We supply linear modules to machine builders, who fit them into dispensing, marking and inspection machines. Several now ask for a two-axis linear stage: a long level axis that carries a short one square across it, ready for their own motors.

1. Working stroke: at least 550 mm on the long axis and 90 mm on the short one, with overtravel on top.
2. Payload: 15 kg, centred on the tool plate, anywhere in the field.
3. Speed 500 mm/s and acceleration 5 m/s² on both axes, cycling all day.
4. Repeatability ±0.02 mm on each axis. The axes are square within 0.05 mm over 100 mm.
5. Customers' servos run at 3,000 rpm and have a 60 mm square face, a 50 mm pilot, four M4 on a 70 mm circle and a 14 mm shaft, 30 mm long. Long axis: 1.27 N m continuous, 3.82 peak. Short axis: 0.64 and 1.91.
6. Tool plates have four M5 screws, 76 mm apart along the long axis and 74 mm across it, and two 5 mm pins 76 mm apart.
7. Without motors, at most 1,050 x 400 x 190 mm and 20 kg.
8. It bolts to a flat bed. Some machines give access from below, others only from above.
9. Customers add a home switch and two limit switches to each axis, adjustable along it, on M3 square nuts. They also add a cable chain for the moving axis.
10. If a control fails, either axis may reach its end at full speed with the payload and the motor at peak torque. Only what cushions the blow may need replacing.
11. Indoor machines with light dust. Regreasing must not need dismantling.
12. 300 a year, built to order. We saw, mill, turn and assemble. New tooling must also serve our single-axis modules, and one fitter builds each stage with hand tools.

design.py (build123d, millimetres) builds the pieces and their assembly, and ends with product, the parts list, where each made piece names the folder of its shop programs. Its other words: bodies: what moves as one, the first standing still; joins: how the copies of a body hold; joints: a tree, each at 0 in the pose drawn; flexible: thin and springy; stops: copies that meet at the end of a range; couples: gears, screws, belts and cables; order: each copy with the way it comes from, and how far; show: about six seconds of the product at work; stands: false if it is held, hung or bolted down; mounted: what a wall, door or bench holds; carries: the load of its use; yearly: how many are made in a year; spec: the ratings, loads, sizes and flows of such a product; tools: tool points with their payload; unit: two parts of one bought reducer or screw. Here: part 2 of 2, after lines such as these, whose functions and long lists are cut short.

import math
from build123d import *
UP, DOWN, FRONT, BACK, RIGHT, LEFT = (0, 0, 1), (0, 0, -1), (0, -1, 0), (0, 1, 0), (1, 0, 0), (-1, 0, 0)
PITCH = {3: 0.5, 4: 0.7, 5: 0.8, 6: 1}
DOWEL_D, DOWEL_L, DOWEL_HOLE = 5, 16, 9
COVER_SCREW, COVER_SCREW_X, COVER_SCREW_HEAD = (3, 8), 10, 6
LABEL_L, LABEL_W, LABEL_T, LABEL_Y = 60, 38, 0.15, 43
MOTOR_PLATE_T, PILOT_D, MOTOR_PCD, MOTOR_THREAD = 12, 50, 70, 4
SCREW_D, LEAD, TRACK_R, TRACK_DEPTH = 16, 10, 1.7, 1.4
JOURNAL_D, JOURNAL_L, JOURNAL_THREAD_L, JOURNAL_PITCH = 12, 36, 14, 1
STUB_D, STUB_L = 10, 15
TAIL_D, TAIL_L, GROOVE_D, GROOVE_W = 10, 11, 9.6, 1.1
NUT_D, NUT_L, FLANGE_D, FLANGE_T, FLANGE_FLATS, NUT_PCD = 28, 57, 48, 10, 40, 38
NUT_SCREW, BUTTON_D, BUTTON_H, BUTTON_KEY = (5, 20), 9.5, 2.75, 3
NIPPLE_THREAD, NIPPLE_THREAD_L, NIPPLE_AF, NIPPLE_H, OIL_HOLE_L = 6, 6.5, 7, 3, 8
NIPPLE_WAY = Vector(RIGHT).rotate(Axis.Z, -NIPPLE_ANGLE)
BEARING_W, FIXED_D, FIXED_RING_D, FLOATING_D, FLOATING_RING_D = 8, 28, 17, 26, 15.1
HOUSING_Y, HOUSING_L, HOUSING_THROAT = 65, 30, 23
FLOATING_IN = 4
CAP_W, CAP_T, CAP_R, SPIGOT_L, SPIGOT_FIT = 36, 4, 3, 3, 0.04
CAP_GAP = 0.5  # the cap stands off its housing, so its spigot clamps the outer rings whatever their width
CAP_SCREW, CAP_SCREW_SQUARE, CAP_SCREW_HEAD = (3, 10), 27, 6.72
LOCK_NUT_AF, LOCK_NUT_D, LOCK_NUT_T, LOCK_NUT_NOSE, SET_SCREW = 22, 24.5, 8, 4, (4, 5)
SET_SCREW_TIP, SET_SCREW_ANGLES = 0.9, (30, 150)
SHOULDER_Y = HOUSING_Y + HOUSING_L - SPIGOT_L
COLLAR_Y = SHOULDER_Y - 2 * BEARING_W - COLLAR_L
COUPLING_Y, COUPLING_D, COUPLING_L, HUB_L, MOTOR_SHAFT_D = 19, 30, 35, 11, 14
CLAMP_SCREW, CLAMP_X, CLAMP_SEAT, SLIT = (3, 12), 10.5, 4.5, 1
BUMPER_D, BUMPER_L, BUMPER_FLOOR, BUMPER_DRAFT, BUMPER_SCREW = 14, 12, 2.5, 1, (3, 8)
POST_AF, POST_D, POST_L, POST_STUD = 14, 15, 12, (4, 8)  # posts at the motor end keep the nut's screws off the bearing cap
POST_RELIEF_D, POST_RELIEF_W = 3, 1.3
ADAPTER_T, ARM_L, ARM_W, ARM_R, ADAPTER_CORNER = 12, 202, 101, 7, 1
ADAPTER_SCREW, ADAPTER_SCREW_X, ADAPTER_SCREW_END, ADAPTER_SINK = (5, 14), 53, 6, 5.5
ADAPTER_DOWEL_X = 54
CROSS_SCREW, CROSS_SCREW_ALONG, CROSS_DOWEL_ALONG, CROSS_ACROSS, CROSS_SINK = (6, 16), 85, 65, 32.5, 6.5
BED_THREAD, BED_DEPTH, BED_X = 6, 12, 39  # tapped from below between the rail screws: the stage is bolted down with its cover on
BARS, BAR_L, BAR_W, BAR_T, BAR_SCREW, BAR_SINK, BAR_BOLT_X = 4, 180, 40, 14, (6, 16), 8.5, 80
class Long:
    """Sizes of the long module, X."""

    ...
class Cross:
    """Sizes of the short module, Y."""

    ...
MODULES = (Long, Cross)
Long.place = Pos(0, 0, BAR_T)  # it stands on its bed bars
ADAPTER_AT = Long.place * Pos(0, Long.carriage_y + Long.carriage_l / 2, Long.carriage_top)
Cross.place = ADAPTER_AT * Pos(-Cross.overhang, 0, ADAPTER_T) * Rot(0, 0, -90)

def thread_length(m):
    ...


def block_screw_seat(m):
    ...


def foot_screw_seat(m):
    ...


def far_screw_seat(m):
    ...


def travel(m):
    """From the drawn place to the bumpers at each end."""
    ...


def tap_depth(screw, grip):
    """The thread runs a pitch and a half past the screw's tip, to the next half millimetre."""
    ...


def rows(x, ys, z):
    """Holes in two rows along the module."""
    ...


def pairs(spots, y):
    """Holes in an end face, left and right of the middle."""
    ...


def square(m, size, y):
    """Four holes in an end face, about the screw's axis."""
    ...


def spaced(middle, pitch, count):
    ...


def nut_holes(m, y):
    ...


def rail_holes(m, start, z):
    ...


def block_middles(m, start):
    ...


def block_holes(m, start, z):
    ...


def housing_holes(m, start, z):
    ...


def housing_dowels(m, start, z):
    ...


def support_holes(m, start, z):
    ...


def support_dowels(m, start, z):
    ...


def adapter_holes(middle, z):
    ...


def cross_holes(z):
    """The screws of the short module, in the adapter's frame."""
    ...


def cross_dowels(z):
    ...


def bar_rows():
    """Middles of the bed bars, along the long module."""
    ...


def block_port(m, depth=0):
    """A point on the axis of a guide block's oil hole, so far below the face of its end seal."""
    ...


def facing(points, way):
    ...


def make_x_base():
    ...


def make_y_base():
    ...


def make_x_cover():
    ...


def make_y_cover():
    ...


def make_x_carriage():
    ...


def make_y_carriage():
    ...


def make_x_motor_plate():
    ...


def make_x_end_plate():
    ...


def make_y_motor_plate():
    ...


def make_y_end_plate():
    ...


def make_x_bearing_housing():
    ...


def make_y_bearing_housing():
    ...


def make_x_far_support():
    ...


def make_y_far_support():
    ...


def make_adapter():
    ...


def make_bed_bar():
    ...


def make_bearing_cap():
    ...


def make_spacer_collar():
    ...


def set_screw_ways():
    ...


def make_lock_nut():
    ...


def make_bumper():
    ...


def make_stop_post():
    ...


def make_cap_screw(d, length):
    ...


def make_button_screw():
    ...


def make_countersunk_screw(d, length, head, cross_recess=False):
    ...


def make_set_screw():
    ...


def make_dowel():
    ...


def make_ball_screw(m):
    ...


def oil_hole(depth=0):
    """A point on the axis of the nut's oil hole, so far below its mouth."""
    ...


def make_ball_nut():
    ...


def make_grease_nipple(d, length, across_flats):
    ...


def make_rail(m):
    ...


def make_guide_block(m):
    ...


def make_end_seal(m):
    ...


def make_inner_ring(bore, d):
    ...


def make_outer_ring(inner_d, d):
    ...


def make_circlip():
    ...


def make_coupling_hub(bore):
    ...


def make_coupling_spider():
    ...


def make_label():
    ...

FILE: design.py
# ---------------------------------------------------------------- where the copies lie


def module_layout(m):
    """The places of a module's pieces in its own frame, by name."""
    def on_axis(y, turn=0):
        return Pos(0, y, m.axis_z) * Rot(-90, 0, 0) * Rot(0, 0, turn)

    housing_back, tail = HOUSING_Y + HOUSING_L, m.support_y + FLOATING_IN
    blocks = [Pos(*p) * Rot(0, 0, turn) for p, turn in zip(rows(m.rail_x, block_middles(m, m.carriage_y), m.seat_z), 2 * (0, 180))]  # oil holes outward
    bearing_pair = [on_axis(SHOULDER_Y - k * BEARING_W) for k in (2, 1)]
    lock_nut = on_axis(COLLAR_Y - LOCK_NUT_T - LOCK_NUT_NOSE)
    screw_hub = on_axis(COUPLING_Y + COUPLING_L, 150) * Rot(180, 0, 0)
    posts = facing(pairs([m.post], housing_back), BACK)
    bumpers = [post * Pos(0, 0, POST_L) for post in posts] + facing(pairs([m.far_bumper], m.support_y + m.far_bumper_y), FRONT)
    own = {
        "base": [Pos(0, MOTOR_PLATE_T, 0)],
        "cover": [Pos(0, m.cover_y, 0)],
        "carriage": [Pos(0, m.carriage_y, 0)],
        "motor plate": [Pos(0, 0, 0)],
        "end plate": [Pos(0, m.length - m.end_plate_t, 0)],
        "bearing housing": [Pos(0, HOUSING_Y, 0)],
        "far support": [Pos(0, m.support_y, 0)],
        "ball screw": [on_axis(SHOULDER_Y)],
        "ball nut": [on_axis(m.carriage_y)],
        "rail": [Pos(*p) for p in rows(m.rail_x, [m.rail_y], m.seat_z)],
        "guide block": blocks,
        "end seal": [block * Rot(0, 0, turn) * Pos(0, (m.block_l - m.seal_t) / 2, 0) for block in blocks for turn in (0, 180)],
        "block nipple": [block * Plane(block_port(m), UP, FRONT).location for block in blocks if m is Long],
        "rail screw": facing(rail_holes(m, m.rail_y, m.seat_z + m.rail_h - m.rail_sink), UP),
        "block screw": facing(block_holes(m, m.carriage_y, block_screw_seat(m)), UP),
        "support screw": facing(housing_holes(m, HOUSING_Y, foot_screw_seat(m)), UP),
        "far support screw": facing(support_holes(m, m.support_y, far_screw_seat(m)), UP),
        "far support dowel": facing(support_dowels(m, m.support_y, m.pocket_z - DOWEL_L / 2), UP),
        "motor plate screw": facing(pairs(m.ports, m.plate_sink), FRONT),
        "end plate screw": facing(pairs(m.ports, m.length - m.end_sink), BACK),
    }
    shared = {
        "Bearing cap": [on_axis(housing_back + CAP_GAP)],
        "Spacer collar": [on_axis(COLLAR_Y)],
        "Lock nut": [lock_nut],
        "Set screw": [lock_nut * Plane(way * JOURNAL_D / 2 + (0, 0, LOCK_NUT_T / 2), z_dir=way).location for way in set_screw_ways()],
        "Stop post": posts,
        "Bumper": bumpers,
        "Bumper screw": [place * Pos(0, 0, BUMPER_FLOOR) for place in bumpers],
        "Fixed bearing inner ring": bearing_pair,
        "Fixed bearing outer ring": bearing_pair,
        "Floating bearing inner ring": [on_axis(tail)],
        "Floating bearing outer ring": [on_axis(tail)],
        "Circlip": [on_axis(tail + BEARING_W, 180)],
        "Coupling motor hub": [on_axis(COUPLING_Y, 90)],
        "Coupling spider": [on_axis(COUPLING_Y + COUPLING_L / 2, 90)],
        "Coupling screw hub": [screw_hub],
        "Clamp screw": [hub * Pos(CLAMP_X, -CLAMP_SEAT, HUB_L / 2) * Rot(90, 0, 0) for hub in (on_axis(COUPLING_Y, 90), screw_hub)],
        "Grease nipple": [on_axis(m.carriage_y) * Plane(oil_hole(), UP, NIPPLE_WAY).location],
        "Flange screw": facing(nut_holes(m, m.carriage_y - FLANGE_T), FRONT),
        "Cap screw": facing(square(m, CAP_SCREW_SQUARE, housing_back + CAP_GAP + CAP_T), BACK),
        "Housing dowel": facing(housing_dowels(m, HOUSING_Y, m.pocket_z - DOWEL_L / 2), UP),
        "Motor plate dowel": facing(pairs([m.plate_dowel], MOTOR_PLATE_T - DOWEL_L / 2), BACK),
        "Cover screw": facing(rows(COVER_SCREW_X, m.cover_screws_y, m.cover_top), UP),
        "Label": [Pos(0, LABEL_Y, m.cover_top)],
    }
    return {f"{m.name} {name}": places for name, places in own.items()} | shared


LAYOUT = {m: {name: [m.place * place for place in places] for name, places in module_layout(m).items()} for m in MODULES}
LAYOUT["joint"] = {
    "Adapter": [ADAPTER_AT],
    "Adapter screw": [ADAPTER_AT * place for place in facing(adapter_holes(0, ADAPTER_T - ADAPTER_SINK), UP)],
    "Adapter dowel": [ADAPTER_AT * Pos(*p) for p in rows(ADAPTER_DOWEL_X, [0], -DOWEL_L / 2)],
    "Cross screw": [ADAPTER_AT * place for place in facing(cross_holes(CROSS_SINK), DOWN)],
    "Cross dowel": [ADAPTER_AT * Pos(*p) for p in cross_dowels(ADAPTER_T - DOWEL_L / 2)],
}
LAYOUT["bed"] = {
    "Bed bar": [Pos(0, y, 0) for y in bar_rows()],
    "Bar screw": facing(rows(BED_X, bar_rows(), BAR_SINK), DOWN),
}


def placed(name, piece):
    return [place * piece for part in LAYOUT.values() for place in part.get(name, [])]


if __name__ == "__main__":
    assembly = Compound(children=[
        *placed("X base", make_x_base()),  # X base
        *placed("X cover", make_x_cover()),  # X cover
        *placed("X carriage", make_x_carriage()),  # X carriage
        *placed("X motor plate", make_x_motor_plate()),  # X motor plate
        *placed("X end plate", make_x_end_plate()),  # X end plate
        *placed("X bearing housing", make_x_bearing_housing()),  # X bearing housing
        *placed("X far support", make_x_far_support()),  # X far support
        *placed("X ball screw", make_ball_screw(Long)),  # X ball screw
        *placed("X ball nut", make_ball_nut()),  # X ball nut
        *placed("X rail", make_rail(Long)),  # X rail
        *placed("X guide block", make_guide_block(Long)),  # X guide block
        *placed("X end seal", make_end_seal(Long)),  # X end seal
        *placed("X block nipple", make_grease_nipple(Long.oil_d, Long.nipple_l, Long.nipple_af)),  # X block nipple
        *placed("X rail screw", make_cap_screw(*Long.rail_screw)),  # X rail screw
        *placed("X block screw", make_cap_screw(*Long.block_screw)),  # X block screw
        *placed("X support screw", make_cap_screw(*Long.foot_screw)),  # X support screw
        *placed("X far support screw", make_cap_screw(*Long.far_screw)),  # X far support screw
        *placed("X motor plate screw", make_cap_screw(*Long.plate_screw)),  # X motor plate screw
        *placed("X end plate screw", make_cap_screw(*Long.end_screw)),  # X end plate screw
        *placed("Bed bar", make_bed_bar()),  # Bed bar
        *placed("Bar screw", make_cap_screw(*BAR_SCREW)),  # Bar screw
        *placed("Adapter", make_adapter()),  # Adapter
        *placed("Adapter screw", make_cap_screw(*ADAPTER_SCREW)),  # Adapter screw
        *placed("Adapter dowel", make_dowel()),  # Adapter dowel
        *placed("Cross screw", make_cap_screw(*CROSS_SCREW)),  # Cross screw
        *placed("Cross dowel", make_dowel()),  # Cross dowel
        *placed("Y base", make_y_base()),  # Y base
        *placed("Y cover", make_y_cover()),  # Y cover
        *placed("Y carriage", make_y_carriage()),  # Y carriage
        *placed("Y motor plate", make_y_motor_plate()),  # Y motor plate
        *placed("Y end plate", make_y_end_plate()),  # Y end plate
        *placed("Y bearing housing", make_y_bearing_housing()),  # Y bearing housing
        *placed("Y far support", make_y_far_support()),  # Y far support
        *placed("Y ball screw", make_ball_screw(Cross)),  # Y ball screw
        *placed("Y ball nut", make_ball_nut()),  # Y ball nut
        *placed("Y rail", make_rail(Cross)),  # Y rail
        *placed("Y guide block", make_guide_block(Cross)),  # Y guide block
        *placed("Y end seal", make_end_seal(Cross)),  # Y end seal
        *placed("Y rail screw", make_cap_screw(*Cross.rail_screw)),  # Y rail screw
        *placed("Y block screw", make_cap_screw(*Cross.block_screw)),  # Y block screw
        *placed("Y support screw", make_cap_screw(*Cross.foot_screw)),  # Y support screw
        *placed("Y far support screw", make_cap_screw(*Cross.far_screw)),  # Y far support screw
        *placed("Y far support dowel", make_dowel()),  # Y far support dowel
        *placed("Y motor plate screw", make_cap_screw(*Cross.plate_screw)),  # Y motor plate screw
        *placed("Y end plate screw", make_cap_screw(*Cross.end_screw)),  # Y end plate screw
        *placed("Bearing cap", make_bearing_cap()),  # Bearing cap
        *placed("Spacer collar", make_spacer_collar()),  # Spacer collar
        *placed("Lock nut", make_lock_nut()),  # Lock nut
        *placed("Set screw", make_set_screw()),  # Set screw
        *placed("Stop post", make_stop_post()),  # Stop post
        *placed("Bumper", make_bumper()),  # Bumper
        *placed("Bumper screw", make_cap_screw(*BUMPER_SCREW)),  # Bumper screw
        *placed("Fixed bearing inner ring", make_inner_ring(JOURNAL_D, FIXED_RING_D)),  # Fixed bearing inner ring
        *placed("Fixed bearing outer ring", make_outer_ring(FIXED_RING_D, FIXED_D)),  # Fixed bearing outer ring
        *placed("Floating bearing inner ring", make_inner_ring(TAIL_D, FLOATING_RING_D)),  # Floating bearing inner ring
        *placed("Floating bearing outer ring", make_outer_ring(FLOATING_RING_D, FLOATING_D)),  # Floating bearing outer ring
        *placed("Circlip", make_circlip()),  # Circlip
        *placed("Coupling motor hub", make_coupling_hub(MOTOR_SHAFT_D)),  # Coupling motor hub
        *placed("Coupling spider", make_coupling_spider()),  # Coupling spider
        *placed("Coupling screw hub", make_coupling_hub(STUB_D)),  # Coupling screw hub
        *placed("Clamp screw", make_cap_screw(*CLAMP_SCREW)),  # Clamp screw
        *placed("Grease nipple", make_grease_nipple(NIPPLE_THREAD, NIPPLE_THREAD_L, NIPPLE_AF)),  # Grease nipple
        *placed("Flange screw", make_button_screw()),  # Flange screw
        *placed("Cap screw", make_countersunk_screw(*CAP_SCREW, CAP_SCREW_HEAD)),  # Cap screw
        *placed("Housing dowel", make_dowel()),  # Housing dowel
        *placed("Motor plate dowel", make_dowel()),  # Motor plate dowel
        *placed("Cover screw", make_countersunk_screw(*COVER_SCREW, COVER_SCREW_HEAD, cross_recess=True)),  # Cover screw
        *placed("Label", make_label()),  # Label
    ])


# ---------------------------------------------------------------- product

PAYLOAD_KG = 15
PEAK_TORQUE = {Long: 3.82, Cross: 1.91}  # N m from the installer's 400 W and 200 W servos, which are rated at a third of it
EFFICIENCY = 0.9
PEAK_THRUST = {m: round(2000 * math.pi * EFFICIENCY * PEAK_TORQUE[m] / LEAD) for m in MODULES}  # N
OVERTRAVEL = 6  # from each end of the working stroke to the bumper
BUMPER_RATE = 1350  # N/mm for a pair
RUNNING_ENERGY = {Long: 6200, Cross: 3800}  # N mm in slide, payload, screw and rotor at 500 mm/s
STOP_FORCE = {m: round(PEAK_THRUST[m] + math.sqrt(PEAK_THRUST[m] ** 2 + 2 * BUMPER_RATE * RUNNING_ENERGY[m]), -2) for m in MODULES}  # N


def copies(m, *names):
    """The copies of these pieces in one module, or in the joint between the modules."""
    found = []
    for name in names:
        name = name if name in LAYOUT[m] else f"{m.name} {name}"
        first = 1 + (len(LAYOUT[Long].get(name, [])) if m is Cross else 0)
        found += [f"{name}-{first + k}" for k in range(len(LAYOUT[m][name]))]
    return found


def point(m, p):
    return [round(v, 3) for v in (m.place * Pos(*p)).position]


def direction(m, way):
    return [round(v, 4) for v in (m.place * Pos(*way)).position - m.place.position]


def module_order(m):
    def put(what, way, distance):
        return {"put": copies(m, what) if isinstance(what, str) else what, "from": direction(m, way), "travel": distance}

    def along_itself(name, k, distance):
        way = Plane(LAYOUT[m][name][k]).z_dir
        return {"put": [copies(m, name)[k]], "from": [round(v, 4) for v in way], "travel": distance}

    def group(name, steps, way, distance):
        return [{"group": f"{m.name} {name}", "steps": steps}, put([f"@{m.name} {name}"], way, distance)]

    rails, blocks, seals = copies(m, "rail"), copies(m, "guide block"), copies(m, "end seal")
    bearings = zip(copies(m, "Fixed bearing inner ring"), copies(m, "Fixed bearing outer ring"))
    bumpers, bumper_screws = copies(m, "Bumper"), copies(m, "Bumper screw")
    ys = [y - m.carriage_y for _, y, _ in rail_holes(m, m.rail_y, 0)]
    covered = [screw for screw, y in zip(copies(m, "rail screw"), ys) if -m.rail_bore < y < m.carriage_l + m.rail_bore]
    run_back = {copy: direction(m, (0, -m.carriage_l - 15, 0)) for copy in blocks + seals}
    return [
        {"put": copies(m, "base")},
        *[put(copies("bed", name), DOWN, 30) for name in LAYOUT["bed"] if m is Long],  # with the base upside down
        put("Motor plate dowel", FRONT, 20),
        *[put([pin], UP, 60) for pin in copies(m, "far support dowel")],
        *[put([rails[k], *blocks[2 * k:2 * k + 2], *seals[4 * k:4 * k + 4]], UP, 60) for k in range(2)],
        put([screw for screw in copies(m, "rail screw") if screw not in covered], UP, 60),
        put(covered, UP, 60) | {"aside": run_back},
        *[along_itself(f"{m.name} block nipple", k, 20) for k, _ in enumerate(copies(m, "block nipple"))],
        put("carriage", UP, 60),
        put("block screw", UP, 60),  # the second rail is drawn tight only now, as the carriage passes along it
        *group("far end", [{"put": copies(m, "far support")}, put(bumpers[2:], FRONT, 20), put(bumper_screws[2:], FRONT, 25)], UP, 70),
        *group("spindle", [{"put": copies(m, "ball screw", "ball nut")}, along_itself("Grease nipple", 0, 20)], FRONT, m.length),
        put("Flange screw", FRONT, 30),  # drawn tight only once the screw is in its bearings, with the carriage near the fixed end
        *group("fixed end", [
            {"put": copies(m, "bearing housing")},
            *[put(list(rings), BACK, 30) for rings in bearings],
            put("Stop post", BACK, 20),
            put("Bearing cap", BACK, 20),
            put("Cap screw", BACK, 20),
            put(bumpers[:2], BACK, 20),
            put(bumper_screws[:2], BACK, 25),
        ], FRONT, 120),
        put("Housing dowel", UP, 70),
        put("support screw", UP, 70),
        put("Spacer collar", FRONT, 80),
        put("Lock nut", FRONT, 80),
        *[along_itself("Set screw", k, 20) for k in range(2)],
        put(copies(m, "Floating bearing inner ring", "Floating bearing outer ring"), BACK, 30),
        put("Circlip", BACK, 30),
        put("end plate", BACK, 30),
        put("end plate screw", BACK, 30),
        put("far support screw", UP, 70),  # drawn tight with the carriage run to this end
        # The motor hub's clamp screw stays loose until the installer's motor is on
        *group("coupling", [{"put": copies(m, "Coupling screw hub", "Coupling spider", "Coupling motor hub")}, along_itself("Clamp screw", 0, 25)], FRONT, 70),
        along_itself("Clamp screw", 1, 30),
        put("motor plate", FRONT, 30),
        put("motor plate screw", FRONT, 30),
        put("cover", BACK, m.length) if m is Long else put("cover", UP, 30),
        put("Cover screw", UP, 20),
        put("Label", UP, 20),
    ]


def module_joins(m):
    base, screw, lid = copies(m, "base", "ball screw", "cover")
    return [
        *[[pin, base, "press"] for pin in copies(m, "Housing dowel", "Motor plate dowel", "far support dowel")],
        [*copies(m, "Coupling screw hub"), screw, "clamp"],
        [*copies(m, "Label"), lid, "glue"],
    ]


def module_joints(m, on):
    at, axis = point(m, (0, m.carriage_y, m.axis_z)), direction(m, BACK)
    return [
        {"name": m.name, "type": "slide", "on": on, "moves": f"{m.name} slide", "at": at, "axis": axis, "range": travel(m)},
        {"name": f"{m.name} screw", "type": "hinge", "on": on, "moves": f"{m.name} screw", "at": point(m, (0, SHOULDER_Y, m.axis_z)), "axis": axis},
    ]


def sliding(m):
    return copies(m, "carriage", "guide block", "end seal", "block nipple", "block screw", "ball nut", "Flange screw", "Grease nipple")


def turning(m):
    return copies(m, "ball screw", "Fixed bearing inner ring", "Floating bearing inner ring", "Circlip", "Spacer collar", "Lock nut", "Set screw",
                  "Coupling screw hub", "Coupling spider", "Coupling motor hub", "Clamp screw")


def made(material, finish, *names, **more):
    return {name: {"folder": name.lower().replace(" ", "_"), "material": material, "finish": finish, **more} for name in names}


def bought(name, material, finish, grams, *threads):
    return {"bought": name, "material": material, "finish": finish, "grams": grams} | ({"threads": list(threads)} if threads else {})


def thread(male, d, pitch, start, end):
    return {"male": male, "d": d, "pitch": pitch, "from": list(start), "to": list(end)}


def cap_screw(size, finish="black steel"):
    return {"bought": "ISO4762 M{}x{}".format(*size), "finish": finish}


def module_pieces(m, guide, rail_grams, block_grams, *port_threads):
    length, d = thread_length(m), m.block_screw[0]
    spindle = f"ball screw and nut {SCREW_D} x {LEAD}, thread {length} long, 10.8 kN"
    block_threads = [thread(False, d, PITCH[d], (x, y, z), (x, y, z - m.block_depth)) for x, y, z in rows(m.block_square / 2, spaced(0, m.block_square, 2), m.block_h)]
    post_threads = [thread(False, POST_STUD[0], PITCH[POST_STUD[0]], (x, y, z), (x, y - tap_depth(POST_STUD, 0), z)) for x, y, z in pairs([m.post], HOUSING_L)]
    return {
        **made("aluminium 6063-T6", "anodised aluminium", *[f"{m.name} {name}" for name in ("base", "cover", "carriage")]),
        **made("aluminium 6061-T6", "anodised aluminium", *[f"{m.name} {name}" for name in ("motor plate", "end plate", "far support")]),
        **made("aluminium 6061-T6", "anodised aluminium", f"{m.name} bearing housing", threads=post_threads),
        f"{m.name} ball screw": bought(spindle, "bearing steel", "dark grey steel", round(48 + 1.445 * length),
                                       thread(True, JOURNAL_D, JOURNAL_PITCH, (0, 0, -JOURNAL_L), (0, 0, JOURNAL_THREAD_L - JOURNAL_L))),
        f"{m.name} ball nut": bought(spindle, "bearing steel", "grey steel", 241,
                                     thread(False, NIPPLE_THREAD, 1, oil_hole(), oil_hole(OIL_HOLE_L))),
        f"{m.name} rail": bought(guide, "bearing steel", "ground steel", rail_grams),
        f"{m.name} guide block": bought(guide, "bearing steel", "ground steel", block_grams, *block_threads, *port_threads),
        f"{m.name} end seal": bought(guide, "rubber NBR", "#a01822 plastic", 1),
        f"{m.name} rail screw": cap_screw(m.rail_screw),
        f"{m.name} block screw": cap_screw(m.block_screw),
        f"{m.name} support screw": cap_screw(m.foot_screw, m.foot_screw_finish),
        f"{m.name} far support screw": cap_screw(m.far_screw, "zinc steel"),  # class 10.9, drawn to 9 kN
        f"{m.name} motor plate screw": cap_screw(m.plate_screw, "stainless steel"),
        f"{m.name} end plate screw": cap_screw(m.end_screw, "stainless steel"),
    }


FIXED_BEARING = "angular contact ball bearing 7001, 12 x 28 x 8, sealed, of a matched pair"
COUPLING = "clamping jaw coupling 30 x 35, bores 10 and 14, 7.4 N m"
POST_THREAD = thread(True, POST_STUD[0], PITCH[POST_STUD[0]], (0, 0, -POST_STUD[1]), (0, 0, -POST_RELIEF_W))
CLAMP_THREAD = thread(False, CLAMP_SCREW[0], PITCH[CLAMP_SCREW[0]], (CLAMP_X, SLIT / 2, HUB_L / 2), (CLAMP_X, 9, HUB_L / 2))
PORT_THREAD = thread(False, Long.oil_d, PITCH[Long.oil_d], block_port(Long, Long.seal_t), block_port(Long, Long.oil_depth))
TOOL_POINT = point(Cross, (0, Cross.carriage_y + Cross.carriage_l / 2, Cross.carriage_top))
(X_HOME, X_END), (Y_HOME, Y_END) = ([low + OVERTRAVEL, high - OVERTRAVEL] for low, high in map(travel, MODULES))

product = {
    "name": "Two-axis ball screw cross stage",
    "yearly": 300,  # an estimate: it is built to order
    "pieces": {
        **module_pieces(Long, "profile rail 15 x 12.5, 800 long, with two low carriages, 7.8 kN", 1000, 148, PORT_THREAD),
        **module_pieces(Cross, "profile rail miniature 12, 225 long, with two long carriages, 3.72 kN", 146, 52),
        **made("aluminium 6061-T6", "anodised aluminium", "Adapter", "Bed bar"),
        **made("steel C45", "blackened steel", "Bearing cap", "Spacer collar", "Lock nut"),
        **made("steel C45", "blackened steel", "Stop post", threads=[POST_THREAD]),  # set with thread locker
        **made("TPU", "black rubber", "Bumper"),
        "Fixed bearing inner ring": bought(FIXED_BEARING, "bearing steel", "ground steel", 7),
        "Fixed bearing outer ring": bought(FIXED_BEARING, "bearing steel", "ground steel", 15),
        "Floating bearing inner ring": {"bought": "BEARING 6000"},
        "Floating bearing outer ring": {"bought": "BEARING 6000"},
        "Circlip": bought("shaft circlip DIN 471 10 x 1, groove 9.6 x 1.1", "spring steel", "blackened spring steel", 0.43) | {"flexible": True},
        "Coupling motor hub": bought(COUPLING, "aluminium", "aluminium", 19, CLAMP_THREAD),
        "Coupling screw hub": bought(COUPLING, "aluminium", "aluminium", 21, CLAMP_THREAD),
        "Coupling spider": bought(COUPLING, "TPU", "#c8321e plastic", 5),
        "Grease nipple": bought("funnel-type grease nipple M6, DIN 3405 A, straight", "brass", "brass", 2.3, thread(True, NIPPLE_THREAD, 1, (0, 0, -NIPPLE_THREAD_L), (0, 0, 0))),
        "X block nipple": bought("funnel-type grease nipple M4, straight", "brass", "brass", 1.2, thread(True, Long.oil_d, PITCH[Long.oil_d], (0, 0, -Long.nipple_l), (0, 0, 0))),
        "Set screw": bought("set screw with brass tip M4 x 5, socket 2", "steel", "black steel", 0.3, thread(True, 4, PITCH[4], (0, 0, SET_SCREW_TIP), (0, 0, SET_SCREW[1]))),
        "Cover screw": bought("countersunk screw with cross recess M3 x 8, ISO 7046", "stainless steel", "stainless steel", 0.5,
                              thread(True, 3, PITCH[3], (0, 0, -1.5), (0, 0, -COVER_SCREW[1]))),
        "Cap screw": {"bought": "ISO10642 M{}x{}".format(*CAP_SCREW), "finish": "black steel"},  # with a DIN 267-28 locking patch
        "Adapter screw": cap_screw(ADAPTER_SCREW, "stainless steel"),
        "Cross screw": cap_screw(CROSS_SCREW, "stainless steel"),
        "Bar screw": cap_screw(BAR_SCREW, "zinc steel"),  # class 8.8
        "Bumper screw": cap_screw(BUMPER_SCREW),  # with a DIN 267-28 locking patch
        "Clamp screw": cap_screw(CLAMP_SCREW),
        "Flange screw": {"bought": "ISO7380 M{}x{}".format(*NUT_SCREW), "finish": "black steel"},  # with a DIN 267-28 locking patch
        **{name: {"bought": f"ISO2338 {DOWEL_D}x{DOWEL_L}"} for name in ("Housing dowel", "Motor plate dowel", "Y far support dowel", "Adapter dowel", "Cross dowel")},
        "Label": bought("self-adhesive warning label 60 x 38", "PET", "white plastic", 0.4),
    },
    "bodies": {
        "frame": copies(Long, "base") + copies("bed", "Bed bar"),
        "X screw": turning(Long),
        "X slide": sliding(Long) + copies("joint", *LAYOUT["joint"]) + [c for c in copies(Cross, *LAYOUT[Cross]) if c not in sliding(Cross) + turning(Cross)],
        "Y screw": turning(Cross),
        "Y slide": sliding(Cross),
    },
    "joins": [
        *module_joins(Long),
        *module_joins(Cross),
        *[[pin, "X carriage-1", "press"] for pin in copies("joint", "Adapter dowel")],
        *[[pin, "Adapter-1", "press"] for pin in copies("joint", "Cross dowel")],
    ],
    "joints": module_joints(Long, "frame") + module_joints(Cross, "X slide"),
    # It is the screw that drives the slide
    "couples": [{"follows": f"{m.name} screw", "drive": m.name, "ratio": -360 / LEAD, "between": copies(m, "ball screw", "ball nut"), "unit": True} for m in MODULES],
    "stops": [{"joint": m.name, "at": end, "between": [*copies(m, "carriage"), pad]} for m in MODULES for end, pad in zip(travel(m), copies(m, "Bumper")[::2])],
    # The stage is sold without motors, switches and cables, so it has no drives and no supply: each axis begins at its coupling.
    "tools": [{"on": "Y carriage-1", "at": TOOL_POINT, "payload_kg": PAYLOAD_KG}],
    "carries": [{"on": ["Y carriage-1"], "newtons": round(PAYLOAD_KG * 9.81)}],
    "order": [
        *module_order(Long),
        {"put": copies("joint", "Adapter dowel"), "from": UP, "travel": 20},
        {"group": "Y module", "steps": [
            *module_order(Cross),
            {"group": "adapter", "steps": [{"put": ["Adapter-1"]}, {"put": copies("joint", "Cross dowel"), "from": UP, "travel": 20}]},
            {"put": ["@adapter"], "from": DOWN, "travel": 30},
            {"put": copies("joint", "Cross screw"), "from": DOWN, "travel": 30},
        ]},
        {"put": ["@Y module"], "from": UP, "travel": 40},
        {"put": copies("joint", "Adapter screw"), "from": UP, "travel": 100},
    ],
    "show": [
        {"move": {"X": X_HOME, "Y": Y_HOME}, "seconds": 1},
        {"move": {"Y": Y_END}, "seconds": 0.6},
        {"move": {"X": (X_HOME + X_END) / 2}, "seconds": 1},
        {"move": {"Y": Y_HOME}, "seconds": 0.6},
        {"move": {"X": X_END}, "seconds": 1},
        {"move": {"Y": Y_END}, "seconds": 0.6},
        {"move": {"X": 0, "Y": 0}, "seconds": 1.4},
    ],
    "stands": False,  # it is bolted down, through its bars or from below: loose, it would shift when an axis hits its end, and without its bars it could tip with the payload at the end of Y
    "mounted": copies("bed", "Bed bar"),
    "spec": {
        "grams": 17900,
        "mates": [[f"{m.name} motor plate-1", f"PCD {MOTOR_PCD}"] for m in MODULES],
        "loads": [{"on": f"{m.name} carriage-1", "newtons": PEAK_THRUST[m], "way": direction(m, BACK)} for m in MODULES]
        + [{"on": f"{m.name} far support-1", "newtons": STOP_FORCE[m], "way": direction(m, BACK), "at": point(m, (0, m.support_y, m.far_bumper[1]))} for m in MODULES]
        + [{"joint": f"{m.name} screw", "newton_metres": PEAK_TORQUE[m]} for m in MODULES],
    },
}
